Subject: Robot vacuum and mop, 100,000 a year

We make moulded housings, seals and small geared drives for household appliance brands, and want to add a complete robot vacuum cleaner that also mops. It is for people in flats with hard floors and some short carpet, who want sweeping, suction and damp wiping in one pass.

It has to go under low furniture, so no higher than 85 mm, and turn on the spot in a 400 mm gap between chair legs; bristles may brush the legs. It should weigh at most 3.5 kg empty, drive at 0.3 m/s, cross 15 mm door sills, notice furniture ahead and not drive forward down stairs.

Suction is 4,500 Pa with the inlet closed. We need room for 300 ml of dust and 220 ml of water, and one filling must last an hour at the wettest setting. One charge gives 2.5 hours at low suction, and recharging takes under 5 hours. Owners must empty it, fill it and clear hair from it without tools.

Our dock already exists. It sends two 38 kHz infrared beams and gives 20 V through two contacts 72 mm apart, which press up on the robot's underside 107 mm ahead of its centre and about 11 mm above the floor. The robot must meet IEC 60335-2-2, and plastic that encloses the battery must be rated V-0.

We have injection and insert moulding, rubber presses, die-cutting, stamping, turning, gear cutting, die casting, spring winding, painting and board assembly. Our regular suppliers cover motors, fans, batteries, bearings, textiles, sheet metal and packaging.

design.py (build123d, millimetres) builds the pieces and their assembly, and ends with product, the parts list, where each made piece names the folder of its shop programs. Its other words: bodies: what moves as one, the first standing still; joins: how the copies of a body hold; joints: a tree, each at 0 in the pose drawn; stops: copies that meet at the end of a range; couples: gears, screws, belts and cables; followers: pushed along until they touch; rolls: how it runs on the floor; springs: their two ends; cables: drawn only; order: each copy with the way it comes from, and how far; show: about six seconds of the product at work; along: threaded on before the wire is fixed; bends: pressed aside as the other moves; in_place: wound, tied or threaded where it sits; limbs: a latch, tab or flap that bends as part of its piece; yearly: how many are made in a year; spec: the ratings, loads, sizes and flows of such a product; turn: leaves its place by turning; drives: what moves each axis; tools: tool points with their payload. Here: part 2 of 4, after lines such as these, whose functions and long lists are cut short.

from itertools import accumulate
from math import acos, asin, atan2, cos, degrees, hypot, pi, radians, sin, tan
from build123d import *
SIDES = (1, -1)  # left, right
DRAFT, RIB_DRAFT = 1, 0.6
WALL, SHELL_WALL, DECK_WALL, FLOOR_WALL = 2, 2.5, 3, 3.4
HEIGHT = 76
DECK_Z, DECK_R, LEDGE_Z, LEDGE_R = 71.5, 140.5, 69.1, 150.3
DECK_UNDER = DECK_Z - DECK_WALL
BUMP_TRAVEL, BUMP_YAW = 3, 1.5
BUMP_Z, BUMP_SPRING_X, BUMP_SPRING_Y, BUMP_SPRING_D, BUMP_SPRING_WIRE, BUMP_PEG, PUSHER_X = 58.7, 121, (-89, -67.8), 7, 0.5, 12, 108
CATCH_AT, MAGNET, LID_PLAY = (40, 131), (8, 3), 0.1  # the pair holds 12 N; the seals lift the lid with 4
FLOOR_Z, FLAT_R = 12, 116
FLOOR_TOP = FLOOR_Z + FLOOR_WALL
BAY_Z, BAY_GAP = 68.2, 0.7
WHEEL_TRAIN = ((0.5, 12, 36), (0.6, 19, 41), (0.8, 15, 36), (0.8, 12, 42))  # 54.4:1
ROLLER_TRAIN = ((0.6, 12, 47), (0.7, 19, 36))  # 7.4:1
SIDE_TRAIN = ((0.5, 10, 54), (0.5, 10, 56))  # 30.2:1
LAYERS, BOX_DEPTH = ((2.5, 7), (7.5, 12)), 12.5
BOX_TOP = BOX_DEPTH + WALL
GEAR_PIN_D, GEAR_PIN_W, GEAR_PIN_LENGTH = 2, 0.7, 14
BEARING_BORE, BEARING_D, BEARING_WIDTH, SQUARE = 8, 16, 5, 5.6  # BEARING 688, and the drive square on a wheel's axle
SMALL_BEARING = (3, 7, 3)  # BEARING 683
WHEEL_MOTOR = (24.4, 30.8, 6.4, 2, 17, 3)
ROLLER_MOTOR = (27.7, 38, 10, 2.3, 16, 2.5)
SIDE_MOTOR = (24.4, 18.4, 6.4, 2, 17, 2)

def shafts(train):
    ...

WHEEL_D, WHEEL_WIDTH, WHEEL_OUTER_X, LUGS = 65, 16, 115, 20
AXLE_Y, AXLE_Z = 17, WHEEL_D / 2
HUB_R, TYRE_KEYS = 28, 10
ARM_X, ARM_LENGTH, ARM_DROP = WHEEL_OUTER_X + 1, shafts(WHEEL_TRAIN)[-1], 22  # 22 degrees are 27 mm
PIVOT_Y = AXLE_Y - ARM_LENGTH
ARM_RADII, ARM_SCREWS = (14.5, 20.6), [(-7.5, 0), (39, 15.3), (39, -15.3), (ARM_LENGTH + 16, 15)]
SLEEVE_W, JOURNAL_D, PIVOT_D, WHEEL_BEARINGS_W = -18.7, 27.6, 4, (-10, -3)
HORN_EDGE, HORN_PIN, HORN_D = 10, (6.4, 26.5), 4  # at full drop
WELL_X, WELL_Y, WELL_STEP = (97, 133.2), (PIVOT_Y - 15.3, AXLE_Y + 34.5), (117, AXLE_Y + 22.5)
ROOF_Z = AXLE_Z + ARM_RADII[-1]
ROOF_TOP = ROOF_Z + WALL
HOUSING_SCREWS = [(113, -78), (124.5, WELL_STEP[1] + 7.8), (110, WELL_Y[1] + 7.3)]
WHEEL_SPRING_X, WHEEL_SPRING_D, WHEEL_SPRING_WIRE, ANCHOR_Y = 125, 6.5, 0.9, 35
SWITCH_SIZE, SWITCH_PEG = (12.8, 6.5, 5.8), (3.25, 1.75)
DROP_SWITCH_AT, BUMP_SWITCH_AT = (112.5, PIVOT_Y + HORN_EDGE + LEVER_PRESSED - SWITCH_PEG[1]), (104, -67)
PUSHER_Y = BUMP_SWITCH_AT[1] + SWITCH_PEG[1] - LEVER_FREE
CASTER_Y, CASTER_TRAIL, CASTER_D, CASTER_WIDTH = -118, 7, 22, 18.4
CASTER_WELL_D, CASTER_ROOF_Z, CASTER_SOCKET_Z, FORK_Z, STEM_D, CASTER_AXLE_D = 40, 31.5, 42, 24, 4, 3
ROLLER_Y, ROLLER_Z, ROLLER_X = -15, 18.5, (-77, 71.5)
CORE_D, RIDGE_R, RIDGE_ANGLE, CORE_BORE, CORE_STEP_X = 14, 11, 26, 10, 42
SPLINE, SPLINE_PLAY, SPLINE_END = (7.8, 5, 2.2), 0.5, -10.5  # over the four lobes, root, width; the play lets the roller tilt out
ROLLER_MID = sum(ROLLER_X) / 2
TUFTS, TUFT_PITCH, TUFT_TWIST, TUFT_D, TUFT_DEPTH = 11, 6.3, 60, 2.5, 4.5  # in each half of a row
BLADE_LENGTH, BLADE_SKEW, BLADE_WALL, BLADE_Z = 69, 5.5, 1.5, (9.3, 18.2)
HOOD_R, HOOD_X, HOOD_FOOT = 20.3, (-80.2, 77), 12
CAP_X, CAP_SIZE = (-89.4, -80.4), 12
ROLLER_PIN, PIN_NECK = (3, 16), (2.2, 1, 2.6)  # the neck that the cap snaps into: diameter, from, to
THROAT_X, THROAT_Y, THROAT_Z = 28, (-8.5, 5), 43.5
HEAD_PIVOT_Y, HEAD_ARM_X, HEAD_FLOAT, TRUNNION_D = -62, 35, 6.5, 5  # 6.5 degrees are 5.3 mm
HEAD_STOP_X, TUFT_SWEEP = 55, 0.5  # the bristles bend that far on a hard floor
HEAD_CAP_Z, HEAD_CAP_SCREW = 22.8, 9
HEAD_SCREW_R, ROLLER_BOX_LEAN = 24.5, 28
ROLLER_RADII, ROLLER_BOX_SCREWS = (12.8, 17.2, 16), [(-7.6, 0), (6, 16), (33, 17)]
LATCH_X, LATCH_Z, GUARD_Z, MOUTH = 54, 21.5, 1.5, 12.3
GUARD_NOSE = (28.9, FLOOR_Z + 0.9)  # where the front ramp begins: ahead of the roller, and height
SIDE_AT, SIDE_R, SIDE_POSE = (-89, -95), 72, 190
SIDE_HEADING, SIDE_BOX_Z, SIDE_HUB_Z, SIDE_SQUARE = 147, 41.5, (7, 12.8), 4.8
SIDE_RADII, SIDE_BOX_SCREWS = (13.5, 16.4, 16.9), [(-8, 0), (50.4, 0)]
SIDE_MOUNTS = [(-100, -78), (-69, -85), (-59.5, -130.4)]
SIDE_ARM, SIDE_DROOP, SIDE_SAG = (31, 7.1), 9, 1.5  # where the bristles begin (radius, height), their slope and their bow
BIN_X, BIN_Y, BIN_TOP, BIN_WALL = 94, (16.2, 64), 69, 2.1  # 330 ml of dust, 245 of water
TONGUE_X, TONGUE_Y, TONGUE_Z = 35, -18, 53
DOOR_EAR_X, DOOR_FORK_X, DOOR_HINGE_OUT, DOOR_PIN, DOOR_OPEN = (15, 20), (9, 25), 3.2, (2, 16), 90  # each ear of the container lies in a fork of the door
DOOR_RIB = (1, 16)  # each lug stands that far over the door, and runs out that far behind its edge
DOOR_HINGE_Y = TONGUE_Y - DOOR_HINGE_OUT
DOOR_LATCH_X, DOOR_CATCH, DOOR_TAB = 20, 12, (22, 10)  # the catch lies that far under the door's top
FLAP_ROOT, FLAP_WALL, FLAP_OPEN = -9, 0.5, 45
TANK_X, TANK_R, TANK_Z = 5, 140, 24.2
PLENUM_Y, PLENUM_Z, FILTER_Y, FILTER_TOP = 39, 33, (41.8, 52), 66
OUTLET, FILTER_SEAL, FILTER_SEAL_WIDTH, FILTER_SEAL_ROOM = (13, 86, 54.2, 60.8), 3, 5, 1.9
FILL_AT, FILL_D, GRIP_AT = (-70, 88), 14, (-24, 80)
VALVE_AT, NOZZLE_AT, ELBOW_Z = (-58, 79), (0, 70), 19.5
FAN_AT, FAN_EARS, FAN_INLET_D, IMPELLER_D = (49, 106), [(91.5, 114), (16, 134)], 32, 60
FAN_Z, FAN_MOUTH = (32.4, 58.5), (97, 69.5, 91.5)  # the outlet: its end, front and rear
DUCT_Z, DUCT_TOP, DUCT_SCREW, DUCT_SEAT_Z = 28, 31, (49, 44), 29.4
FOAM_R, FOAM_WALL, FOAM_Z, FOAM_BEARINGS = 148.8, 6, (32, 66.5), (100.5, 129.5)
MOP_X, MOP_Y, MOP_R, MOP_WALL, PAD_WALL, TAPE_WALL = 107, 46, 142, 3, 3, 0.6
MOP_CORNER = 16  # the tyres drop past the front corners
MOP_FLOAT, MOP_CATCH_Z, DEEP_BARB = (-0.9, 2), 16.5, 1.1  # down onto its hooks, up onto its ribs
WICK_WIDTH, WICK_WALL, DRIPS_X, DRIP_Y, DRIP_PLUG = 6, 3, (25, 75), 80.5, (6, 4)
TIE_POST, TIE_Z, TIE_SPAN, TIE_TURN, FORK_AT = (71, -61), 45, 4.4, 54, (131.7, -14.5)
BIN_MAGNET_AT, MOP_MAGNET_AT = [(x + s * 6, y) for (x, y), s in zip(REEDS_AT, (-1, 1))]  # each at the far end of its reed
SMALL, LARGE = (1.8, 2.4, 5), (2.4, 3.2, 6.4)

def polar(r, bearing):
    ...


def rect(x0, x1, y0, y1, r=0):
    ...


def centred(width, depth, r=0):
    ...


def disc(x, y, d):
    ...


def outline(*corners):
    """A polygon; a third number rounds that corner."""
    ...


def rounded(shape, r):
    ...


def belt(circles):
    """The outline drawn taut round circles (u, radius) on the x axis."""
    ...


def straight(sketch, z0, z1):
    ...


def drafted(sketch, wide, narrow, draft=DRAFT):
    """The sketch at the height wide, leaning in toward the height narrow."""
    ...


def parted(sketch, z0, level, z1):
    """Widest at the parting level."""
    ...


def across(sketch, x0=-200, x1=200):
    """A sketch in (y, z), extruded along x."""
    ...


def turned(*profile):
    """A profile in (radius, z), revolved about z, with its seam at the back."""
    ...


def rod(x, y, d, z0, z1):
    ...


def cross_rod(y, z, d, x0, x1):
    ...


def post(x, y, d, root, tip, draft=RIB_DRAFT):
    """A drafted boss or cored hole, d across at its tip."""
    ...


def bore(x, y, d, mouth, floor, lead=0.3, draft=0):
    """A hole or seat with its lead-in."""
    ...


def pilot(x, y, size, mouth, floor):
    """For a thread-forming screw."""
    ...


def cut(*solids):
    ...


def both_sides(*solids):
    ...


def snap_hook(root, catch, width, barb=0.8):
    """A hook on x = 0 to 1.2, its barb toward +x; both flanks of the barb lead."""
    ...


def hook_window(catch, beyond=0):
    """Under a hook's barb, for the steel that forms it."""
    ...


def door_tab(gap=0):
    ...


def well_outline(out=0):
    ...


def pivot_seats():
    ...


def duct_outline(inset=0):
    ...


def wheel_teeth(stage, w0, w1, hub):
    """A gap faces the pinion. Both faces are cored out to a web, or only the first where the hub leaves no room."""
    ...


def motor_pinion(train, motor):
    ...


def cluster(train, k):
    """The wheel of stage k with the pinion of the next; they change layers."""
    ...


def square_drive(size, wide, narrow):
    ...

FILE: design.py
def bearing_seat(u, mouth, floor, d=BEARING_D):
    """A drafted seat whose six crush ribs take up the scatter of the moulding."""
    rib = straight(rect(d / 2 - 1, d / 2 + 1, -0.4, 0.4) - disc(0, 0, d - 0.2), floor, mouth + (0.6 if floor > mouth else -0.6))
    return bore(u, 0, d + 0.2, mouth, floor, draft=DRAFT) - [Pos(u, 0) * Rot(0, 0, 60 * k) * rib for k in range(6)]


def ribbed_journal(root, tip):
    """A drafted shaft with six crush ribs for a bearing's inner ring."""
    rib = straight(disc(0, 0, BEARING_BORE + 0.2) & rect(3, 5, -0.4, 0.4), root, tip)
    return drafted(disc(0, 0, BEARING_BORE - 0.04), root, tip, RIB_DRAFT) + [Rot(0, 0, 60 * k) * rib for k in range(6)]


def box_outline(train, radii, inset=0):
    """Round the first shafts and the last."""
    places = shafts(train)
    return belt([(u, r - inset) for u, r in zip([*places[:len(radii) - 1], places[-1]], radii)])


def gear_case(train, radii, screws, motor):
    """The motor's plate, with the wall round the gears, screw bosses and pin seats."""
    pins = shafts(train)[1:-1]
    with BuildPart() as case:
        add(drafted(box_outline(train, radii), 0, BOX_DEPTH, RIB_DRAFT))
        cut(drafted(box_outline(train, radii, 1.7), BOX_DEPTH, WALL, RIB_DRAFT))
        add([*[post(u, v, SMALL[2] - 0.4, 0, BOX_DEPTH) for u, v in screws], *[rod(u, 0, 5, 0, LAYERS[0][0] - 0.15) for u in pins]])
        cut(*[pilot(u, v, SMALL, BOX_DEPTH, WALL) for u, v in screws], *[rod(u, 0, GEAR_PIN_D + 0.04, GEAR_PIN_W, BOX_DEPTH) for u in pins])
        cut(rod(0, 0, motor[2] + 0.1, 0, WALL), *[rod(0, s * motor[4] / 2, motor[5] + 0.2, 0, WALL) for s in SIDES])
    return case.part


def gear_cover(train, radii, screws):
    pins = shafts(train)[1:-1]
    with BuildPart() as cover:
        add(straight(box_outline(train, radii, 0.1) + [disc(u, v, SMALL[2]) for u, v in screws], BOX_DEPTH, BOX_TOP))
        add([rod(u, 0, 5, LAYERS[1][1] + 0.15, BOX_TOP + 1.3) for u in pins])
        cut(*[rod(u, v, SMALL[1], BOX_DEPTH, BOX_TOP) for u, v in screws], *[rod(u, 0, GEAR_PIN_D + 0.04, LAYERS[1][1], GEAR_PIN_W + GEAR_PIN_LENGTH + 0.15) for u in pins])
    return cover.part


def make_wheel_pinion():
    return motor_pinion(WHEEL_TRAIN, WHEEL_MOTOR)


def make_roller_pinion():
    return motor_pinion(ROLLER_TRAIN, ROLLER_MOTOR)


def make_side_pinion():
    return motor_pinion(SIDE_TRAIN, SIDE_MOTOR)


def make_first_gear():
    return cluster(WHEEL_TRAIN, 0)


def make_second_gear():
    return cluster(WHEEL_TRAIN, 1)


def make_third_gear():
    return cluster(WHEEL_TRAIN, 2)


def make_roller_cluster():
    return cluster(ROLLER_TRAIN, 0)


def make_side_cluster():
    return cluster(SIDE_TRAIN, 0)



AXLE_END = WHEEL_BEARINGS_W[0] - 3.5


def make_axle_gear():
    with BuildPart() as gear:
        add(wheel_teeth(WHEEL_TRAIN[-1], *LAYERS[1], 11))
        add([post(0, 0, 9.6, LAYERS[1][0] + 1, WALL), ribbed_journal(WALL, WHEEL_BEARINGS_W[0]), square_drive(SQUARE, WHEEL_BEARINGS_W[0], AXLE_END)])
        cut(post(0, 0, 3.8, LAYERS[1][1], AXLE_END + 10.5), pilot(0, 0, LARGE, AXLE_END, AXLE_END + 9))
    return gear.part


def horn_blade():
    """Drawn at full drop, where its rear edge meets the housing and trips the switch."""
    u, v = HORN_PIN
    return outline((HORN_EDGE, 6), (HORN_EDGE, v + 3.6, 3), (2 * u - HORN_EDGE, v + 3.6, 3), (-5, 12.5), (-5, 6)) - disc(0, 0, 2 * ARM_RADII[0] - 2)


def horn():
    """The spring hooks on its pin, whose tip sits in the cover."""
    pin = Pos(*HORN_PIN) * turned((0, 1), (HORN_D / 2 + 0.2, 1), (HORN_D / 2 - 0.15, BOX_TOP - 0.4), (HORN_D / 2 - 0.5, BOX_TOP), (0, BOX_TOP))
    box = outline((HORN_EDGE, 6), (HORN_EDGE, 19.5), (-0.3, 22.5), (-4.9, 12.4), (-4.9, 6))  # stiffens the blade up to the spring
    walls = drafted(box, 2.9, 11, RIB_DRAFT) - drafted(Face(box.wire().offset_2d(-1.8, kind=Kind.INTERSECTION)), 11, 2.9, RIB_DRAFT) - rod(0, 0, 2 * ARM_RADII[0] - 1.6, 0, 12)
    return Rot(0, 0, ARM_DROP) * (straight(horn_blade(), 0, 3) + pin + walls)


def make_left_arm_case():
    motor_r = WHEEL_MOTOR[0] / 2
    with BuildPart() as case:
        add(gear_case(WHEEL_TRAIN, ARM_RADII, ARM_SCREWS, WHEEL_MOTOR))
        add(horn())
        # The sleeve round the motor is the arm's inner pivot
        add(turned((motor_r + 0.1, 0), (motor_r + 2.25, 0), (motor_r + 1.95, SLEEVE_W), (JOURNAL_D / 2, SLEEVE_W), (JOURNAL_D / 2 - 0.05, SLEEVE_W - 2.6), (motor_r + 0.35, SLEEVE_W - 2.6)))
        # The axle's bearing boss reaches into the hub
        add(post(ARM_LENGTH, 0, BEARING_D + 4, 0, WHEEL_BEARINGS_W[0]))
        cut(bearing_seat(ARM_LENGTH, WALL, WHEEL_BEARINGS_W[1]), bearing_seat(ARM_LENGTH, WHEEL_BEARINGS_W[0], WHEEL_BEARINGS_W[0] + BEARING_WIDTH), rod(ARM_LENGTH, 0, 14, -10, 0))
    return case.part


def make_left_arm_cover():
    shoulder = WELL_X[1] - ARM_X - 0.3
    with BuildPart() as cover:
        add(gear_cover(WHEEL_TRAIN, ARM_RADII, ARM_SCREWS))
        add(rod(0, 0, 8, shoulder - 6.5, BOX_DEPTH + 0.5) + rod(0, 0, 8, BOX_DEPTH, shoulder))
        add(Rot(0, 0, ARM_DROP) * straight(horn_blade() - disc(*HORN_PIN, HORN_D - 0.05), BOX_DEPTH, BOX_TOP))
        cut(bore(0, 0, PIVOT_D, shoulder, shoulder - 5))
    return cover.part


def make_right_arm_case():
    return mirror(make_left_arm_case(), Plane.XY)


def make_right_arm_cover():
    return mirror(make_left_arm_cover(), Plane.XY)


WHEEL_W = (-1 - WHEEL_WIDTH, -1)
WEB_W = AXLE_END - 1.8


def hub_rim():
    """The rim's outside: a bead keeps the tyre from sliding off, and ribs across it from turning."""
    (w0, w1), mid = WHEEL_W, sum(WHEEL_W) / 2
    rim = turned((0, w0), (HUB_R - 0.15, w0), (HUB_R, mid - 1.5), (HUB_R + 1, mid - 1.2), (HUB_R + 1, mid + 1.2), (HUB_R, mid + 1.5), (HUB_R - 0.15, w1), (0, w1))
    rib = parted(rect(HUB_R - 1, HUB_R + 0.9, -1.2, 1.2), w0 + 2, mid, w1 - 2)
    return rim + [Rot(0, 0, 360 * k / TYRE_KEYS) * rib for k in range(TYRE_KEYS)]


def make_hub():
    w0, w1 = WHEEL_W
    with BuildPart() as hub:
        add(hub_rim())
        cut(post(0, 0, 2 * HUB_R - 4.4, w1, AXLE_END), rod(0, 0, 2 * HUB_R - 4.4, w0, WEB_W))
        add([rod(0, 0, 10, WEB_W, WHEEL_BEARINGS_W[0] - 0.2), post(0, 0, 24.4, AXLE_END, -5) - post(0, 0, 21.4, -5, AXLE_END)])  # boss, clear of the bearing, and dust collar
        with PolarLocations(0, 6):
            add(drafted(rect(11.5, HUB_R - 1.5, -0.8, 0.8), AXLE_END - 0.5, -5.5))
        cut(square_drive(SQUARE + 0.1, WHEEL_BEARINGS_W[0], AXLE_END), rod(0, 0, LARGE[1], w0, w1))
    return hub.part


def make_tyre():
    (w0, w1), mid, r = WHEEL_W, sum(WHEEL_W) / 2, WHEEL_D / 2
    with BuildPart() as tyre:
        add(turned((0, w0), (r - 0.8, w0), (r - 0.15, w0 + 1), (r, mid), (r - 0.15, w1 - 1), (r - 0.8, w1), (0, w1)))
        cut(hub_rim())
        # Two staggered rows of lugs
        for edge, start in ((w0, 0), (w1, 180 / LUGS)):
            with PolarLocations(0, LUGS, start_angle=start):
                cut(drafted(outline((r - 2, -1.5), (r + 1, -2.3), (r + 1, 2.3), (r - 2, 1.5)), edge, mid))
    return tyre.part


SPRING_Z = AXLE_Z + HORN_PIN[0] * sin(radians(ARM_DROP)) + HORN_PIN[1] * cos(radians(ARM_DROP))
HORN_Y = PIVOT_Y + HORN_PIN[0] * cos(radians(ARM_DROP)) - HORN_PIN[1] * sin(radians(ARM_DROP))
WHEEL_SPRING_Y = (HORN_Y + HORN_D / 2, ANCHOR_Y - HORN_D / 2)


def horn_slot():
    return rect(ARM_X - 0.5, ARM_X + BOX_TOP + 0.6, HORN_Y - 5, PIVOT_Y + HORN_EDGE)


def housing_room():
    guard = drafted(rect(WELL_X[0] + 0.01, WELL_STEP[0] - 0.5, AXLE_Y - 32, AXLE_Y + 32), AXLE_Z, 70, RIB_DRAFT) & cross_rod(AXLE_Y, AXLE_Z, WHEEL_D + 2.6, 90, 125)
    return drafted(well_outline(), AXLE_Z, ROOF_Z, RIB_DRAFT) + (guard & rod(100, AXLE_Y, 100, ROOF_Z - 1, 70))


def make_left_wheel_housing():
    guard = drafted(rect(WELL_X[0] - WALL + 0.25, WELL_STEP[0] + 1.3, AXLE_Y - 34, AXLE_Y + 34), ROOF_Z, 70, RIB_DRAFT) & cross_rod(AXLE_Y, AXLE_Z, WHEEL_D + 6.6, 90, 125)
    x, y, seat = BUMP_SPRING_X, BUMP_SPRING_Y[1], BUMP_SPRING_D / 2 + 0.3
    with BuildPart() as housing:
        add([drafted(well_outline(WALL), AXLE_Z, ROOF_TOP, RIB_DRAFT), guard])
        add([straight(disc(u, v, 7.6) + Pos(u, v) * rect(-3.8, 3.8, 0, 8 if v < 0 else -8), AXLE_Z, AXLE_Z + WALL) for u, v in HOUSING_SCREWS])
        cut(housing_room(), *pivot_seats(), straight(horn_slot(), ROOF_Z - 0.5, ROOF_TOP + 0.5))
        cut(*[rod(u, v, LARGE[1], AXLE_Z, AXLE_Z + WALL) for u, v in HOUSING_SCREWS])
        # The deck closes the wheel spring's anchor, and the fork that keeps the wires off the spring
        add([post(WHEEL_SPRING_X, ANCHOR_Y, HORN_D - 0.2, ROOF_Z + 1, DECK_UNDER - 0.3), drafted(Pos(WHEEL_SPRING_X, ANCHOR_Y) * rect(-0.9, 0.9, 0, 5.5), ROOF_Z + 1, SPRING_Z - 1)])
        add(Pos(*FORK_AT) * (drafted(centred(6.4, 3), ROOF_Z + 1, DECK_UNDER - 0.3, RIB_DRAFT) - drafted(centred(3.8, 5), DECK_UNDER, SPRING_Z + 3.5, RIB_DRAFT)))
        # The stop that spares the bumper switch, the bumper spring's flared pocket, and pegs for the two switches
        add(drafted(rect(PUSHER_X + 3.2, x - seat - 1, PUSHER_Y + BUMP_TRAVEL + 0.15, y), ROOF_TOP - 0.1, BUMP_Z + 2, RIB_DRAFT))
        add(drafted(outline(*[(x + s * a, b) for s in SIDES for a, b in ((seat, y + 0.1), (seat, y - 2), (seat + 1, y - 4), (seat + 2, y - 4), (seat + 2, y + 1.7))[::s]]), ROOF_TOP - 0.1, BUMP_Z + 4))
        add([rod(u + s * SWITCH_PEG[0], v + SWITCH_PEG[1], 2.05, ROOF_Z + 1, ROOF_TOP + 3) for u, v in (DROP_SWITCH_AT, BUMP_SWITCH_AT) for s in SIDES])
    return housing.part


def make_right_wheel_housing():
    return mirror(make_left_wheel_housing(), Plane.YZ)


def coil(d, wire, length):
    with BuildPart() as spring:
        add(rod(0, 0, d, 0, length))
        cut(rod(0, 0, d - 2 * wire, 0, length))
    return spring.part


def make_wheel_spring():
    return coil(WHEEL_SPRING_D, WHEEL_SPRING_WIRE, WHEEL_SPRING_Y[1] - WHEEL_SPRING_Y[0])


def make_bumper_spring():
    return coil(BUMP_SPRING_D, BUMP_SPRING_WIRE, BUMP_SPRING_Y[1] - BUMP_SPRING_Y[0])


# Caster

CHEEK_X = CASTER_WIDTH / 2 + 0.3
STEM_GROOVE = (3.2, CASTER_SOCKET_Z + 0.2, CASTER_SOCKET_Z + 0.85)  # for DIN6799 3.2
STEM_HEAD, STEM_TOP = (7, 1.6), CASTER_SOCKET_Z + 2.6


def axle_slot():
    """Open downward. The axle clicks in past a jaw that two slits free, so that the roller pulls out by hand."""
    r = CASTER_AXLE_D / 2 + 0.08
    mouth = outline((-1, 0), (-1, -1.6), (-2, -5), (2, -5), (r, -1.6), (r, -0.3), (0, 0))
    return Pos(CASTER_TRAIL, CASTER_D / 2) * (disc(0, 0, 2 * r) + mouth + rect(-1.7, -0.7, -0.4, 7)), Pos(CASTER_TRAIL, CASTER_D / 2) * rect(-4.2, -3.2, -5, 7)


def make_caster_fork():
    axle_z = CASTER_D / 2
    with BuildPart() as fork:
        add(drafted(disc(0, 0, 35) & rect(-CHEEK_X - 2.8, CHEEK_X + 2.8, -20, 20), FORK_Z, 6, RIB_DRAFT))
        cut(drafted((disc(0, 0, 30.4) & rect(-CHEEK_X - 0.15, CHEEK_X + 0.15, -20, 0)) + rect(-CHEEK_X - 0.15, CHEEK_X + 0.15, 0, 25), 5.9, FORK_Z, RIB_DRAFT))
        cut(across(outline((-20, 0), (20, 0), (20, 16), (CASTER_TRAIL + 4, axle_z - 4), (CASTER_TRAIL - 6, axle_z - 4), (-20, 18))))
        add([rod(0, 0, CASTER_WELL_D - 3, FORK_Z, FORK_Z + WALL), post(0, 0, 8, FORK_Z + 1, CASTER_ROOF_Z)])
        cut(bore(0, 0, STEM_D - 0.08, FORK_Z, CASTER_ROOF_Z), *[across(slot) for slot in axle_slot()])
    return fork.part


def make_caster_roller():
    r, half, seat = CASTER_D / 2, CASTER_WIDTH / 2, CASTER_AXLE_D / 2
    with BuildPart() as roller:
        with BuildSketch(Plane.XZ):
            with BuildLine():
                ThreePointArc((r - 2.6, -half), (r, 0), (r - 2.6, half))
                Polyline((r - 2.6, half), (r - 4.2, half), (r - 4.35, 1), (3.45, 1), (3.3, half), (seat + 0.15, half), (seat, 2.5), (seat, -2.5), (seat + 0.15, -half), (3.3, -half), (3.45, -1), (r - 4.35, -1), (r - 4.2, -half), (r - 2.6, -half))
            make_face()
        revolve(axis=Axis.Z)
    return roller.part


def make_caster_stem():
    (head_d, head), (groove_d, g0, g1) = STEM_HEAD, STEM_GROOVE
    with BuildPart() as stem:
        add(turned((0, FORK_Z - head), (head_d / 2, FORK_Z - head, 0.5), (head_d / 2, FORK_Z), (STEM_D / 2, FORK_Z), (STEM_D / 2, STEM_TOP - 0.4), (STEM_D / 2 - 0.4, STEM_TOP), (0, STEM_TOP)))
        cut(rod(0, 0, 6, g0, g1) - rod(0, 0, groove_d, g0, g1))
    return stem.part


# Brush head

HOOD_OUT = HOOD_R + WALL
HOOK_Y = HOOD_OUT + 1.2


def hood_section(r, lean):
    """Round above the roller's axis, with walls that lean by their draft below it."""
    foot = r + lean * (ROLLER_Z - HOOD_FOOT) * tan(radians(DRAFT))
    return Pos(ROLLER_Y, ROLLER_Z) * ((disc(0, 0, 2 * r) & rect(-30, 30, 0, 30)) + outline((-r, 0), (-foot, HOOD_FOOT - ROLLER_Z), (foot, HOOD_FOOT - ROLLER_Z), (r, 0)))


def throat(out=0):
    return drafted(rect(-THROAT_X - out, THROAT_X + out, THROAT_Y[0] - out, THROAT_Y[1] + out, 2 + out), ROLLER_Z + 1.5, THROAT_Z, RIB_DRAFT)


def cap_pocket(out=0):
    half = CAP_SIZE / 2 + 0.15 + out
    return rect(CAP_X[0] - 0.2 - out, HOOD_X[0] + 1, ROLLER_Y - half, ROLLER_Y + half)


def hood_room():
    room = across(hood_section(HOOD_R, 1)) & drafted(rect(HOOD_X[0] - 0.2, 90, -60, 30), HOOD_FOOT, 45, RIB_DRAFT)
    return room + [throat(), drafted(cap_pocket(), HOOD_FOOT, ROLLER_Z + CAP_SIZE / 2, RIB_DRAFT)]


def make_brush_housing():
    arm = rect(HEAD_PIVOT_Y, ROLLER_Y - HOOD_R, ROLLER_Z - 3, ROLLER_Z + 3) + disc(HEAD_PIVOT_Y, ROLLER_Z, 6)
    with BuildPart() as housing:
        add(across(hood_section(HOOD_OUT, -1), -100, HOOD_X[1]) & parted(rect(HOOD_X[0] - 2.3, 90, -60, 30), HOOD_FOOT, ROLLER_Z, 45))
        add([throat(WALL), parted(cap_pocket(WALL), HOOD_FOOT, ROLLER_Z, ROLLER_Z + CAP_SIZE / 2 + WALL)])
        # Arms and trunnions
        add(both_sides(across(arm) & parted(rect(HEAD_ARM_X - 2, HEAD_ARM_X + 2, -70, 0), 14, ROLLER_Z, 23), cross_rod(HEAD_PIVOT_Y, ROLLER_Z, TRUNNION_D, HEAD_ARM_X - 5, HEAD_ARM_X + 5)))
        # Lugs for the guard's latches, bosses for the gearbox
        add(both_sides(*[straight(rect(LATCH_X - 5, LATCH_X + 5, ROLLER_Y + s * HOOD_R, ROLLER_Y + s * (HOOD_OUT + 1)), ROLLER_Z, LATCH_Z) for s in SIDES]))
        add([cross_rod(ROLLER_Y + s * HEAD_SCREW_R, ROLLER_Z, 5.6, HOOD_X[1] - 8, HOOD_X[1]) for s in SIDES])
        cut(hood_room(), *[cross_rod(ROLLER_Y + s * HEAD_SCREW_R, ROLLER_Z, SMALL[0], HOOD_X[1] - 6, HOOD_X[1]) for s in SIDES])
    return housing.part


def make_pivot_cap():
    """Keeps a trunnion in its cradle."""
    with BuildPart() as cap:
        add(straight(rect(-5, HEAD_CAP_SCREW + 3.5, -4.5, 9.5, 1), 0, WALL))
        add([straight(rect(s * 2.5, s * 4.8, -2.4, 2.4), ROLLER_Z + TRUNNION_D / 2 + 0.2 - HEAD_CAP_Z, 0) for s in SIDES])
        cut(rod(HEAD_CAP_SCREW, 0, SMALL[1], 0, WALL))
    return cap.part


ROLLER_SPAN = shafts(ROLLER_TRAIN)[-1]
ROLLER_BOX = Plane((HOOD_X[1], ROLLER_Y - ROLLER_SPAN * sin(radians(ROLLER_BOX_LEAN)), ROLLER_Z + ROLLER_SPAN * cos(radians(ROLLER_BOX_LEAN))), x_dir=(0, sin(radians(ROLLER_BOX_LEAN)), -cos(radians(ROLLER_BOX_LEAN))), z_dir=(1, 0, 0)).location


def make_roller_gear_case():
    """Its plate also closes the housing's left end."""
    here = ROLLER_BOX.inverse()
    ears = [(ROLLER_Y + s * HEAD_SCREW_R, ROLLER_Z) for s in SIDES]
    end = across(hood_section(HOOD_OUT, -1) + [disc(y, z, 5.6) for y, z in ears], HOOD_X[1], HOOD_X[1] + WALL)
    with BuildPart() as case:
        add(gear_case(ROLLER_TRAIN, ROLLER_RADII, ROLLER_BOX_SCREWS, ROLLER_MOTOR))
        add([here * end - straight(box_outline(ROLLER_TRAIN, ROLLER_RADII, 1), -1, 3), post(ROLLER_SPAN, 0, BEARING_D + 4, 0, -4)])
        cut(bearing_seat(ROLLER_SPAN, WALL, WALL - BEARING_WIDTH), rod(ROLLER_SPAN, 0, 14, -4, 0), *[here * cross_rod(y, z, SMALL[1], 70, 80) for y, z in ears])
    return case.part


def make_roller_gear_cover():
    _, d, width = SMALL_BEARING
    with BuildPart() as cover:
        add(gear_cover(ROLLER_TRAIN, ROLLER_RADII, ROLLER_BOX_SCREWS))
        add(rod(ROLLER_SPAN, 0, d + 3.6, BOX_TOP, BOX_DEPTH + width + 1.3))
        cut(bearing_seat(ROLLER_SPAN, BOX_DEPTH, BOX_DEPTH + width, d), rod(ROLLER_SPAN, 0, d - 1.4, BOX_DEPTH, BOX_DEPTH + width + 0.3))
    return cover.part


def spline(play=0):
    over, root, width = (size + play for size in SPLINE)
    return ((centred(20, width) + centred(width, 20)) & disc(0, 0, over)) + disc(0, 0, root)


ROLLER_GEAR_PIN, ROLLER_GEAR_PIN_W = (SMALL_BEARING[0] + 0.012, 14), 1.4  # a light press in the bearing


def make_roller_gear():
    """It turns in two ball bearings, the outer one on a steel pin."""
    shoulder, r = WALL - BEARING_WIDTH, SPLINE[0] / 2
    with BuildPart() as gear:
        add(wheel_teeth(ROLLER_TRAIN[1], *LAYERS[1], 9))
        add([rod(0, 0, 4.4, LAYERS[1][1], BOX_DEPTH), post(0, 0, 8.8, LAYERS[1][0] + 1, WALL), ribbed_journal(WALL, shoulder)])
        add(drafted(spline(), shoulder, SPLINE_END, RIB_DRAFT) & turned((0, SPLINE_END), (r - 0.6, SPLINE_END), (r + 0.4, SPLINE_END + 1), (r + 0.4, shoulder), (0, shoulder)))
        cut(post(0, 0, SMALL_BEARING[0] - 0.1, BOX_DEPTH, ROLLER_GEAR_PIN_W, 0.5), post(0, 0, 2.3, ROLLER_GEAR_PIN_W, shoulder - 2))
    return gear.part


def tuft_lean(x):
    """Of a V-shaped row, x from the roller's middle."""
    return TUFT_TWIST * ((abs(x) / TUFT_PITCH - 0.55) / (TUFTS - 1) - 0.5)


def tuft_places():
    """Two rows, in the roller's frame; z points along the tuft."""
    return [Pos(ROLLER_MID + x, 0, 0) * Rot(row + tuft_lean(x), 0, 0) for row in (90, 270) for x in (s * (0.55 + k) * TUFT_PITCH for s in SIDES for k in range(TUFTS))]


def ridge_sections():
    """Along a row: x, and the corners (y, z). The third corner is the crest, where the mould parts; the root reaches down to the core's equator."""
    half, root = RIDGE_ANGLE / 2, 22
    for x in sorted({s * x for s in SIDES for x in (0, 12, 25, 35, 45, 60, ROLLER_X[1] - ROLLER_MID)}):
        lean = tuft_lean(x)
        crest = min(max(0, lean - half + 2), lean + half - 2)
        corners = (6, min(lean - root, -4)), (RIDGE_R, lean - half), (RIDGE_R, crest), (RIDGE_R, lean + half), (6, max(lean + root, 4)), (4, lean)
        yield ROLLER_MID + x, [polar(r, angle - 90) for r, angle in corners]


def tuft_ridge():
    """Solid under a row, so that its holes are blind."""
    return Solid.make_loft([Wire.make_polygon([(x, y, z) for y, z in corners]) for x, corners in ridge_sections()], ruled=True)


def blade_places():
    return [Rot(row, 0, 0) * Pos(ROLLER_MID + s * (BLADE_LENGTH / 2 + 3), 0, 0) * Rot(0, 0, s * BLADE_SKEW) for row in (0, 180) for s in SIDES]


def core_bores():
    """One from each end; their cores meet and steady each other. The drive's is the socket for the spline."""
    end, r = ROLLER_X[1], (SPLINE[0] + SPLINE_PLAY) / 2
    socket = drafted(spline(SPLINE_PLAY), end, CORE_STEP_X, RIB_DRAFT) + turned((0, end), (r + 0.3, end), (r - 1.6, end - 0.6), (0, end - 0.6))
    return [Plane.YZ * bore(0, 0, CORE_BORE, ROLLER_X[0], CORE_STEP_X, draft=0.52), Plane.YZ * socket]


def moulded_core():
    with BuildPart() as core:
        add([cross_rod(0, 0, CORE_D, *ROLLER_X), *[Rot(row, 0, 0) * tuft_ridge() for row in (0, 180)]])
        add([place * drafted(centred(BLADE_LENGTH + 1.5, BLADE_WALL + 3), 2, BLADE_Z[0] + 2.8) for place in blade_places()])
        cut(*[place * straight(centred(BLADE_LENGTH + 2, BLADE_WALL + 0.05), BLADE_Z[0], 15) for place in blade_places()])
        cut(*core_bores())
    return core.part


TUFT_ROOT, DRILL_POINT = RIDGE_R - TUFT_DEPTH, TUFT_D / 2 * tan(radians(31))


def make_roller_core():
    with BuildPart() as core:
        add(moulded_core())
        cut(*[place * turned((0, TUFT_ROOT - DRILL_POINT), (TUFT_D / 2, TUFT_ROOT), (TUFT_D / 2, RIDGE_R + 0.5), (0, RIDGE_R + 0.5)) for place in tuft_places()])
    return core.part


def make_blade():
    with BuildPart() as blade:
        add(straight(rect(-BLADE_LENGTH / 2, BLADE_LENGTH / 2, *BLADE_Z, 0.5), -BLADE_WALL / 2, BLADE_WALL / 2))
    return blade.part


def make_tuft():
    with BuildPart() as tuft:
        add(turned((0, TUFT_ROOT), (TUFT_D / 2 + 0.03, TUFT_ROOT), (TUFT_D / 2 + 0.03, RIDGE_R + 0.3), (2.3, ROLLER_Z + TUFT_SWEEP - 0.15), (0, ROLLER_Z + TUFT_SWEEP)))
    return tuft.part


FELT_WALL, PLUG_FLANGE = 1.5, 1.6


ROLLER_PIN_X = CAP_X[0] + 0.1


def make_roller_plug():
    """Closes the core's right end and carries its journal pin."""
    r = CORE_BORE / 2 + 0.04
    with BuildPart() as plug:
        add(turned((0, -PLUG_FLANGE), (RIDGE_R, -PLUG_FLANGE), (RIDGE_R, 0), (r, 0), (r - 0.05, 5), (r - 0.5, 5.5), (0, 5.5)))
        cut(bore(0, 0, ROLLER_PIN[0], -PLUG_FLANGE, ROLLER_PIN_X + ROLLER_PIN[1] - ROLLER_X[0]))
    return plug.part


CAP_BEAD_Z = (PIN_NECK[1] + 0.4, PIN_NECK[1] + 1.1)

def make_bearing_cap():
    """Behind its bearing, four fingers snap into the pin's neck; it pulls off to clear hair."""
    length, r, (low, high), roots = CAP_X[1] - CAP_X[0], ROLLER_PIN[0] / 2 + 0.08, CAP_BEAD_Z, 5.4
    boss = turned((0, low - 0.2), (r + 0.9, low - 0.2), (r + 1, roots), (r + 1.5, roots), (r + 1.5, length - 2), (0, length - 2))
    with BuildPart() as cap:
        add(drafted(centred(CAP_SIZE, CAP_SIZE, 2), length, 0, RIB_DRAFT))
        cut(drafted(centred(CAP_SIZE - 3, CAP_SIZE - 3, 1), 0, length - 2, RIB_DRAFT) - boss)
        cut(turned((0, 0), (r - 0.15, 0), (r - 0.15, low - 0.2), (r - 0.38, low), (r - 0.38, high), (r, high + 0.6), (r, length - 0.3), (r + 0.3, length), (0, length)))
        cut(straight(centred(7, 1) + centred(1, 7), 0, roots))
    return cap.part


def make_felt_washer():
    """Keeps hair out of the bearings."""
    with BuildPart() as washer:
        add(rod(0, 0, 22, 0, FELT_WALL))
        cut(rod(0, 0, BEARING_BORE, 0, FELT_WALL))
    return washer.part


GUARD_X = (CAP_X[0] - 2.5, HOOD_X[1] - 0.2)
LATCH_PLACES = [Pos(a * LATCH_X, ROLLER_Y + s * (HOOK_Y + 1.2)) * Rot(0, 0, -s * 90) for a in SIDES for s in SIDES]


def guard_ramp():
    """In (y, z) from under the roller. It begins above the belly, so that a sill meets no edge."""
    return (-GUARD_NOSE[0], GUARD_NOSE[1]), (-14, GUARD_Z)


def make_brush_guard():
    top, rim, (nose, nose_z) = HOOD_FOOT, HOOK_Y + 2.4, GUARD_NOSE
    outer = Pos(ROLLER_Y, 0) * outline((-rim, top), (0.8 - nose, nose_z + 0.9), (-nose, nose_z + 0.9), *guard_ramp(), (16.5, GUARD_Z), (rim, top - 1.4), (rim, top))
    inner = Pos(ROLLER_Y, 0) * outline((-HOOD_R, top), (-MOUTH, GUARD_Z + WALL), (MOUTH, GUARD_Z + WALL), (HOOD_R, top))
    with BuildPart() as guard:
        add(across(outer) & parted(rect(*GUARD_X, -60, 30), 0, top, ROLLER_Z))
        cut(*[across(inner) & drafted(rect(x0, x1, -60, 30), top, 0) for x0, x1 in ((HOOD_X[0] - 0.2, GUARD_X[1] - WALL), (GUARD_X[0] + WALL, HOOD_X[0] - 2.2))])
        add(drafted(rect(GUARD_X[0] + 1, HOOD_X[0] - 1, ROLLER_Y - 1, ROLLER_Y + 1), GUARD_Z + 1, ROLLER_Z - CAP_SIZE / 2 - 0.1) - straight(rect(-100, CAP_X[0], -30, 0), top, 20))  # carries the bearing cap
        cut(*[straight(rect(x0, x1, ROLLER_Y - MOUTH + 0.1, ROLLER_Y + MOUTH - 0.1, 1), 0, GUARD_Z + WALL) for x0, x1 in ((ROLLER_X[0], ROLLER_MID - 1), (ROLLER_MID + 1, ROLLER_X[1] + 1))])
        cut(cross_rod(ROLLER_Y, ROLLER_Z, 23, ROLLER_X[1], HOOD_X[1]))
        add([place * snap_hook(top - 0.5, LATCH_Z, 8) for place in LATCH_PLACES])
        cut(*[place * hook_window(LATCH_Z) for place in LATCH_PLACES])
    return guard.part


SCRAPER_SIZE = (ROLLER_X[1] - ROLLER_X[0], 4)


def make_scraper():
    with BuildPart() as scraper:
        add(straight(centred(*SCRAPER_SIZE, 0.5), 0, GUARD_Z))
    return scraper.part


BELLOWS_FOLD, BELLOWS_WALL, BELLOWS_SQUEEZE = 4.3, 1.3, 1.5  # at its free height; the fold gives at about 1 N/mm, so that the head floats


def bellows_plan(out):
    """out is measured from the throat's outside."""
    out += WALL - 0.25
    return rect(-THROAT_X - out, THROAT_X + out, THROAT_Y[0] - out, THROAT_Y[1] + out, 2.3 + out)


def make_bellows():
    """Collar, one fold, and the lip that the container rests on."""
    fold, rise, top = (THROAT_Z + TONGUE_Z) / 2, 4, TONGUE_Z + BELLOWS_SQUEEZE
    body = lambda out: straight(bellows_plan(out), THROAT_Z - 2.6, top) + [drafted(bellows_plan(out + BELLOWS_FOLD), fold, fold + s * rise, degrees(atan2(BELLOWS_FOLD, rise)) + 1) for s in SIDES]
    with BuildPart() as bellows:
        add(body(BELLOWS_WALL))
        cut(body(0))
    return bellows.part


# Side brush

SIDE_SPAN = shafts(SIDE_TRAIN)[-1]
SIDE_WAY = Vector(cos(radians(SIDE_HEADING)), sin(radians(SIDE_HEADING)))
SIDE_BOX = Plane(Vector(*SIDE_AT, SIDE_BOX_Z) - SIDE_WAY * SIDE_SPAN, x_dir=SIDE_WAY, z_dir=(0, 0, -1)).location
SIDE_SHAFT_D, SIDE_SOCKET = 7, 4.8


def make_side_gear_case():
    mounts = [(SIDE_BOX.inverse() * Pos(x, y)).position for x, y in SIDE_MOUNTS]
    with BuildPart() as case:
        add(gear_case(SIDE_TRAIN, SIDE_RADII, SIDE_BOX_SCREWS, SIDE_MOTOR))
        add([straight(disc(m.X, m.Y, 6) + rect(m.X - 3, m.X + 3, m.Y / 3, m.Y) - box_outline(SIDE_TRAIN, SIDE_RADII, 1), 0, WALL) for m in mounts])
        cut(*[rod(m.X, m.Y, SMALL[1], 0, WALL) for m in mounts])
        add(post(SIDE_SPAN, 0, 4.4, 1, LAYERS[1][0] - 0.15) + rod(SIDE_SPAN, 0, 3.3, 1, LAYERS[1][0] + 2.8))
    return case.part


def make_side_gear_cover():
    with BuildPart() as cover:
        add(gear_cover(SIDE_TRAIN, SIDE_RADII, SIDE_BOX_SCREWS))
        add(post(SIDE_SPAN, 0, SIDE_SHAFT_D + 3.6, BOX_DEPTH + 1, BOX_TOP + 8) + rod(SIDE_SPAN, 0, 10, LAYERS[1][1] + 0.15, BOX_TOP))
        cut(bore(SIDE_SPAN, 0, SIDE_SHAFT_D + 0.2, LAYERS[1][1] + 0.15, BOX_TOP + 8, draft=RIB_DRAFT))
    return cover.part


def side_head(play=0):
    """On the end of the shaft, z pointing away from it; the brush's soft hub snaps over it."""
    neck, crest, tip = (r + play for r in (1.6, 1.85, 1.2))
    return turned((0, -0.2), (neck, -0.2), (neck, 0.7), (crest, 1.1), (crest, 1.4), (tip, 2.2), (0, 2.2))


def make_side_gear():
    shoulder = SIDE_BOX_Z - SIDE_HUB_Z[1]
    with BuildPart() as gear:
        add(wheel_teeth(SIDE_TRAIN[1], *LAYERS[1], 9))
        add([drafted(disc(0, 0, SIDE_SHAFT_D), LAYERS[1][1], shoulder, RIB_DRAFT), square_drive(SIDE_SQUARE, shoulder, shoulder + SIDE_SOCKET), Pos(0, 0, shoulder + SIDE_SOCKET) * side_head()])
        cut(post(0, 0, 3.15, LAYERS[1][0], shoulder - 4))
    return gear.part


def make_side_tuft():
    """Nine bundles that fan out along x from a bound root, and bow down to the floor."""
    length = (SIDE_R - SIDE_ARM[0]) / cos(radians(SIDE_DROOP))
    with BuildPart() as tuft:
        with BuildSketch(Plane.XY):
            add(rect(-6, 4, -1.5, 1.5))
            for k in range(-4, 5):
                spine = [(2, 0.3 * k, 0.3), (0.65 * length, k, 0.6), (length - 0.04 * k * k, 2.2 * k, 0.85)]
                Polygon(*[(x, y - half) for x, y, half in spine], *[(x, y + half) for x, y, half in spine[::-1]], align=None)
        extrude(amount=4, both=True)
        with BuildSketch(Plane.XZ):
            with BuildLine():
                for z in (-0.6, 0.6):
                    ThreePointArc((1, z), (length / 2, z - SIDE_SAG), (length, z))
                Polyline((1, -0.6), (-6, -0.6), (-6, 0.6), (1, 0.6))
                Line((length, -0.6), (length, 0.6))
            make_face()
        extrude(amount=12, both=True, mode=Mode.INTERSECT)
    return tuft.part


SIDE_TUFT_PLACES = [Rot(0, 0, 120 * k) * Pos(SIDE_ARM[0], 0, SIDE_ARM[1] + 0.05) * Rot(0, SIDE_DROOP, 0) for k in range(3)]


def make_side_brush():
    low, high = SIDE_HUB_Z
    with BuildPart() as brush:
        add(turned((0, low), (8.8, low), (9, low + 3.6), (8.4, high), (0, high)))
        add([place * parted(outline((-25, -3.2), (-12, -2.2), (0, -2.7), (0, 2.7), (-12, 2.2), (-25, 3.2)), -1.7, 0, 1.7) for place in SIDE_TUFT_PLACES])
        cut(*[place * make_side_tuft() for place in SIDE_TUFT_PLACES])
        cut(Rot(0, 0, SIDE_HEADING - SIDE_POSE) * square_drive(SIDE_SQUARE + 0.1, high, high - SIDE_SOCKET), Pos(0, 0, high - SIDE_SOCKET) * Rot(180, 0, 0) * side_head(0.05))
    return brush.part


# Container


def dust_outline(gap=0):
    return rounded(outline(*[(s * (x + gap), y) for s in SIDES for x, y in ((TONGUE_X, TONGUE_Y - gap), (TONGUE_X, BIN_Y[0] - gap), (BIN_X, BIN_Y[0] - gap), (BIN_X, BIN_Y[1] + gap))[::s]]), max(4 + gap, 1))


def tank_outline(gap=0):
    return rounded(rect(-BIN_X - gap, TANK_X + gap, BIN_Y[1] - BIN_WALL - gap, 150) & disc(0, 0, 2 * (TANK_R + gap)), max(4 + gap, 1))


def dust_chamber(inset=0):
    """Its floor steps up over the roller and over the suction duct."""
    deep = drafted(rect(inset - BIN_X, BIN_X - inset, BIN_Y[0] + inset, BIN_Y[1] - inset, 4 - inset), BIN_TOP, FLOOR_TOP + inset, RIB_DRAFT)
    step = drafted(rect(TANK_X + 0.1 - inset, 110, PLENUM_Y - inset, 80), FLOOR_Z, PLENUM_Z + inset, RIB_DRAFT)
    return deep - step + drafted(dust_outline(-inset) & rect(-60, 60, -30, 30), BIN_TOP, TONGUE_Z + inset, RIB_DRAFT)


FILTER_X = (TANK_X + 3.2, BIN_X - BIN_WALL - 0.5)


SEAL_GAP, DOOR_TOP = 2.6, DECK_Z - 0.05
SEAL_GROOVE, SEAL_GRIP = (1, 1), 0.15  # width and depth; each side squeezes the seal that far
DOOR_LATCH = Pos(DOOR_LATCH_X, BIN_Y[1] + 2.3, DOOR_TOP) * Rot(0, 0, -90) * Rot(180, 0, 0)


def door_hinge_holes(d):
    return both_sides(cross_rod(DOOR_HINGE_Y, BIN_TOP, d, DOOR_FORK_X[0] - 0.2, DOOR_FORK_X[1] + 0.2))


def make_container():
    floor, y = PLENUM_Z + BIN_WALL, DOOR_HINGE_Y
    ear = disc(y, BIN_TOP, 4.8) + outline((y - 2.4, BIN_TOP), (y - 2.3, BIN_TOP - 2), (TONGUE_Y + 1, BIN_TOP - 7), (TONGUE_Y + 1, BIN_TOP))
    guide = outline((0, floor - 0.5), (2.2, floor - 0.5), (1.9, FILTER_TOP), (1, FILTER_TOP), (0.3, FILTER_TOP - 2))
    with BuildPart() as container:
        add([dust_chamber(), drafted(tank_outline(), BIN_TOP, TANK_Z, RIB_DRAFT)])
        # Ears for the door's hinge, the bar that its hook catches under, and the boss of the magnet that tells that the container is in
        add(both_sides(across(ear) & parted(rect(*DOOR_EAR_X, -30, 0), 55, BIN_TOP, 75)))
        add(drafted(rect(DOOR_LATCH_X - 5, DOOR_LATCH_X + 5, BIN_Y[1] - 1, BIN_Y[1] + 0.85), BIN_TOP, DOOR_TOP - DOOR_CATCH + 0.1, RIB_DRAFT))
        add(rod(*BIN_MAGNET_AT, MAGNET[0] + 3, TANK_Z - MAGNET[1], TANK_Z))
        cut(dust_chamber(BIN_WALL), *door_hinge_holes(DOOR_PIN[0] + 0.2), rod(*BIN_MAGNET_AT, MAGNET[0] + 0.1, TANK_Z - MAGNET[1], TANK_Z))
        cut(drafted(tank_outline(-BIN_WALL), BIN_TOP, TANK_Z + BIN_WALL, RIB_DRAFT))
        # The filter stands between a cheek and the left wall, and is wedged between ribs by its foam seals
        add(drafted(rect(FILTER_X[0] - 2.2, FILTER_X[0], PLENUM_Y - 1.5, BIN_Y[1] - 1), floor - 0.5, FILTER_TOP, RIB_DRAFT))
        for x0, x1 in ((FILTER_X[0] - 1, FILTER_X[0] + 3.3), (FILTER_X[1] - 3.3, FILTER_X[1] + 1.3)):
            add(drafted(rect(x0, x1, FILTER_Y[0] - 1.9, FILTER_Y[0]), floor - 0.5, FILTER_TOP, RIB_DRAFT))
            add(across(Pos(FILTER_Y[1] + FILTER_SEAL_ROOM, 0) * guide) & drafted(rect(x0, x1, 0, 70), floor - 0.5, FILTER_TOP, RIB_DRAFT))
        cut(straight(rect(*OUTLET, 1.5), PLENUM_Z - 1, floor + 1), straight(rect(-THROAT_X + 1, THROAT_X - 1, THROAT_Y[0] + 1, THROAT_Y[1] - 1, 2), TONGUE_Z - 1, TONGUE_Z + 3))
        cut(rod(*VALVE_AT, 7, TANK_Z - 1, TANK_Z + 3))
    return container.part


def make_bin_door():
    rim, y, heel, crest, end = -BIN_WALL - SEAL_GAP, DOOR_HINGE_Y, BIN_TOP - DOOR_HINGE_OUT, DOOR_TOP + DOOR_RIB[0], TONGUE_Y + DOOR_RIB[1]
    lug = outline((end, BIN_TOP), (end, DOOR_TOP), (TONGUE_Y + 4, crest), (y - 5.5, crest), (y - 5.5, heel), (y - 0.6, heel), (y + 2.3, BIN_TOP - 1), (y + 2.4, BIN_TOP))  # the open door rests on its heel
    with BuildPart() as door:
        add(straight((dust_outline() & rect(-100, 100, -30, BIN_Y[1] - 1)) + door_tab(), BIN_TOP, DOOR_TOP))
        add(straight(dust_outline(rim), FILTER_TOP + 0.1, BIN_TOP) - straight(dust_outline(rim - 1.4), FILTER_TOP, BIN_TOP))
        # A low rib round the rim makes the seal's groove
        add(straight(dust_outline(rim + SEAL_GROOVE[0] + 1) - dust_outline(rim + SEAL_GROOVE[0]), BIN_TOP - SEAL_GROOVE[1], BIN_TOP))
        # Ribs close the way over the filter and its cheek
        add([drafted(rect(FILTER_X[0] - 2, BIN_X + rim - 0.3, sum(FILTER_Y) / 2 - 0.7, sum(FILTER_Y) / 2 + 0.7), BIN_TOP + 0.1, FILTER_TOP), drafted(rect(FILTER_X[0] - 1.9, FILTER_X[0] - 0.5, sum(FILTER_Y) / 2 - 0.5, BIN_Y[1] + rim - 0.3), BIN_TOP + 0.1, FILTER_TOP + 0.05)])
        # Hinge lugs in front; behind, a hook that lets go at 15 N on the tab
        for x0, x1 in ((DOOR_FORK_X[0], DOOR_EAR_X[0] - 0.2), (DOOR_EAR_X[1] + 0.2, DOOR_FORK_X[1])):
            add(both_sides(across(lug) & parted(rect(x0, x1, y - 5, 0), 60, (BIN_TOP + DOOR_TOP) / 2, 75)))
        add(DOOR_LATCH * snap_hook(DOOR_TOP - BIN_TOP - 0.5, DOOR_CATCH, 8, DEEP_BARB))
        cut(DOOR_LATCH * hook_window(DOOR_CATCH), *door_hinge_holes(DOOR_PIN[0]))
    return door.part


SEAL_LIP_Z = BIN_TOP - SEAL_GROOVE[1] - 0.3


def make_door_seal():
    """A sleeve round the door's rim, pressed into the groove there. Its thin lip slopes up and out, so that it leads in, and suction presses it on the wall."""
    low, rim = FILTER_TOP + 0.1, -BIN_WALL - SEAL_GAP
    tip, back = (Face(dust_outline(-BIN_WALL).wire().offset_2d(out)) for out in (0.3, -0.5))
    with BuildPart() as seal:
        add(drafted(tip, SEAL_LIP_Z, low, 44))
        cut(drafted(back, SEAL_LIP_Z, low + 0.6, 44))
        add(straight(dust_outline(rim + SEAL_GROOVE[0] + SEAL_GRIP), low + 0.3, BIN_TOP))
        cut(straight(dust_outline(rim - SEAL_GRIP), FILTER_TOP, BIN_TOP))
    return seal.part


def make_inlet_flap():
    """Glued along its front edge. The air lifts it; at rest it keeps the dust in."""
    with BuildPart() as flap:
        add(straight(rect(-THROAT_X - 0.5, THROAT_X + 0.5, TONGUE_Y + 3, THROAT_Y[1] + 1.5, 1), TONGUE_Z + BIN_WALL, TONGUE_Z + BIN_WALL + FLAP_WALL))
    return flap.part


def make_filter_seal():
    with BuildPart() as seal:
        add(straight(rect(-FILTER_SEAL_WIDTH / 2, FILTER_SEAL_WIDTH / 2, PLENUM_Z + BIN_WALL - FILTER_TOP, 0, 0.5), 0, FILTER_SEAL))
    return seal.part


def make_tank_top():
    wells = [Pos(GRIP_AT[0] + s * 9, GRIP_AT[1]) for s in SIDES]
    with BuildPart() as top:
        add(straight(tank_outline() & rect(-100, 100, BIN_Y[1] - 0.8, 150), BIN_TOP, DOOR_TOP))
        add(straight(tank_outline(-BIN_WALL - 0.1), BIN_TOP - 2, BIN_TOP) - straight(tank_outline(-BIN_WALL - 1.5), BIN_TOP - 2, BIN_TOP))
        # Two finger wells, to lift the container by
        add(drafted(Pos(*GRIP_AT) * centred(37.6, 21.6, 5.8), BIN_TOP, DOOR_TOP - 10))
        cut(*[at * drafted(centred(16, 18, 4), DOOR_TOP, DOOR_TOP - 10 + BIN_WALL) for at in wells], rod(*FILL_AT, FILL_D, BIN_TOP, DOOR_TOP))
    return top.part


def make_fill_plug():
    """With a vent."""
    r, under, head = FILL_D / 2, BIN_TOP - DOOR_TOP, 1.2
    with BuildPart() as plug:
        add(turned((0.65, head), (r + 2.5, head), (r + 2.5, 0), (r + 0.3, 0), (r + 0.3, under), (r + 0.7, under - 0.4), (r - 0.4, -4), (r - 1.6, -4), (r - 1.8, 0), (0.65, 0)))
        add(straight(rect(r, r + 8, -3, 3, 2), 0, head))
    return plug.part


def make_filter():
    (x0, x1), (y0, y1), z0 = FILTER_X, FILTER_Y, PLENUM_Z + BIN_WALL
    folds = [(x0 + 2 + k * (x1 - x0 - 4) / 40, y0 + 1 + k % 2 * (y1 - y0 - 2.6)) for k in range(41)]
    with BuildPart() as cartridge:
        add(straight(rect(x0, x1, y0, y1), z0, FILTER_TOP))
        cut(straight(rect(x0 + 3, x1 - 3, y0, y1), z0 + 2, FILTER_TOP - 2))
        add(straight(outline(*folds, *[(x, y + 0.8) for x, y in folds[::-1]]), z0 + 1, FILTER_TOP - 1))
    return cartridge.part


def make_tank_valve():
    with BuildPart() as valve:
        add(turned((1.6, -1), (5, -1), (5, 0), (3.8, 0), (3.8, BIN_WALL), (4.7, BIN_WALL), (2.6, 4), (1.6, 4)))
    return valve.part


# Fan and ducts


def make_duct_cover():
    plan = outline((TANK_X + 3.3, 47), (DUCT_SCREW[0] - 7, 47), (DUCT_SCREW[0] - 3, 40.2), (DUCT_SCREW[0] + 3, 40.2), (DUCT_SCREW[0] + 7, 47), (BIN_X - 0.5, 47), (BIN_X - 0.5, 68), (96, 112, 2), (93, 119, 3), (62, 129), (17, 139, 3), (TANK_X + 3.3, 135, 2))
    with BuildPart() as cover:
        add(straight(plan, DUCT_Z, DUCT_TOP))
        add(drafted(rect(TANK_X + 3.3, BIN_X - 0.5, BIN_Y[1] + 0.5, BIN_Y[1] + 3.6), DUCT_TOP, BAY_Z, RIB_DRAFT))  # the bay's rear wall
        cut(drafted(Pos(DOOR_LATCH_X, BIN_Y[1]) * centred(14, 12), BAY_Z, DOOR_TOP - DOOR_CATCH - 4.5))  # room for the door's hook
        cut(straight(rect(*OUTLET, 1.5), DUCT_Z, DUCT_TOP), rod(*FAN_AT, FAN_INLET_D, DUCT_Z, DUCT_TOP))
        cut(rod(*DUCT_SCREW, SMALL[1], DUCT_Z, DUCT_TOP), rod(*DUCT_SCREW, 4.6, DUCT_SEAT_Z, DUCT_TOP), *[rod(x, y, LARGE[1], DUCT_Z, DUCT_TOP) for x, y in FAN_EARS])
    return cover.part


def make_bin_gasket():
    x0, x1, y0, y1 = OUTLET
    with BuildPart() as gasket:
        add(straight(rect(x0 - 4, x1 + 4, y0 - 4, y1 + 3.2, 2), 0, 3))
        cut(straight(rect(*OUTLET, 1.5), 0, 3))
    return gasket.part


def make_duct_gasket():
    with BuildPart() as gasket:
        add(straight(duct_outline(), 0, 2))
        cut(straight(duct_outline(SHELL_WALL), 0, 2))
    return gasket.part


def make_fan_gasket():
    with BuildPart() as gasket:
        add(rod(0, 0, FAN_INLET_D + 12, 0, 2))
        cut(rod(0, 0, FAN_INLET_D, 0, 2))
    return gasket.part


def make_blower():
    (x, y), (z0, z1), (end, front, rear) = FAN_AT, FAN_Z, FAN_MOUTH
    scroll = lambda inset: Pos(x - 1, front + 35) * turned((0, z0 + inset), (35 - inset, z0 + inset, 5 - inset), (35 - inset, z1 - inset, 6 - inset), (0, z1 - inset))
    mouth = lambda inset: across(rect(front + 0.3 + inset, rear - inset, z0 + 0.5 + inset, z1 - 0.5 - inset, 3), x, end)
    with BuildPart() as blower:
        add([scroll(0), mouth(0), rod(x, y, 42, z1 - 1, z1 + 2)])
        add([straight(Pos(x, y) * Rot(0, 0, degrees(atan2(v - y, u - x))) * rect(30, hypot(u - x, v - y) + 4, -4, 4, 3), DUCT_TOP, z0 + 1.4) for u, v in FAN_EARS])
        # Driver board, bearing tube and socket
        add([straight(Pos(x, y) * outline(*[polar(19, 72 * k) for k in range(5)]), z1 + 2, z1 + 3.6), rod(x, y, 9, z1, z1 + 6), straight(rect(x + 8, x + 15, y - 10, y + 2), z1 + 2, z1 + 8)])
        cut(scroll(1.5), mouth(1.5), rod(x, y, FAN_INLET_D - 2, z0, z0 + 2), rod(x, y, 3.05, z0, z1 + 4), *[rod(u, v, LARGE[1], DUCT_Z, z0 + 2) for u, v in FAN_EARS])
    return blower.part


def make_impeller():
    z0, z1 = FAN_Z[0] + 3, FAN_Z[1] - 3
    with BuildPart() as impeller:
        add([rod(0, 0, IMPELLER_D, z1 - 9, z1 - 7.5), rod(0, 0, 26, z1 - 9, z1), rod(0, 0, 3, z1, z1 + 6.5), rod(0, 0, IMPELLER_D, z0, z0 + 1) - rod(0, 0, FAN_INLET_D - 2, z0, z0 + 1)])
        with PolarLocations(0, 9):
            add(straight(outline((15.5, 0), (22, -6.5), (25, -15.5), (25.9, -14.9), (23, -5.9), (16.3, 0.8)), z0 + 0.5, z1 - 8))
    return impeller.part


def exhaust_body(out):
    """A sleeve on the blower's mouth, and a funnel that opens to the slots."""
    (z0, z1), (end, front, rear) = FAN_Z, FAN_MOUTH
    rows = [(end - 7, front + 0.4, rear - 0.1, z0 + 0.6, z1 - 0.6), (end + 1, front + 0.3, rear, z0 + 0.5, z1 - 0.5), (end + 15, front - 3.5, rear + 0.3, z0 + 0.3, FOAM_Z[1] - 1.8), (155, 32, rear + 1, z0 - 0.2, FOAM_Z[1] - 1.3)]
    return Solid.make_loft([Plane.YZ.offset(x) * rect(y0 - out, y1 + out, a - out, b + out, 3 + out).wire() for x, y0, y1, a, b in rows], ruled=True)


def make_exhaust_duct():
    with BuildPart() as duct:
        add(exhaust_body(1.6))
        cut(exhaust_body(0))
        add(rod(0, 0, 2 * FOAM_R, 0, HEIGHT), mode=Mode.INTERSECT)
    return duct.part


def make_exhaust_foam():
    """Cut flat, and bent to the wall."""
    with BuildPart() as foam:
        with BuildSketch(Plane.XZ):
            add(rect(FOAM_R, FOAM_R + FOAM_WALL, *FOAM_Z))
        revolve(axis=Axis.Z, revolution_arc=FOAM_BEARINGS[1] - FOAM_BEARINGS[0])
    return foam.part


# Mop


def mop_outline(inset=0):
    return rounded(rect(-MOP_X + inset, MOP_X - inset, MOP_Y + inset, 150) & disc(0, 0, 2 * (MOP_R - inset)), MOP_CORNER - inset)


DRIPS = [(s * x, DRIP_Y) for s in SIDES for x in DRIPS_X]


def wick_outline(out=0):
    """It forks twice, so that the way from the nozzle is as long to each of the four drips."""
    half, feed, fork, (inner, outer) = WICK_WIDTH / 2 + out, NOZZLE_AT[1], sum(DRIPS_X) / 2, DRIPS_X
    side = [(fork + half, feed - half), (fork + half, DRIP_Y - half), (outer + half + 1, DRIP_Y - half), (outer + half + 1, DRIP_Y + half), (inner - half - 1, DRIP_Y + half), (inner - half - 1, DRIP_Y - half), (fork - half, DRIP_Y - half), (fork - half, feed + half)]
    return rounded(outline(*side, *[(-x, y) for x, y in side[::-1]]), 0.5)
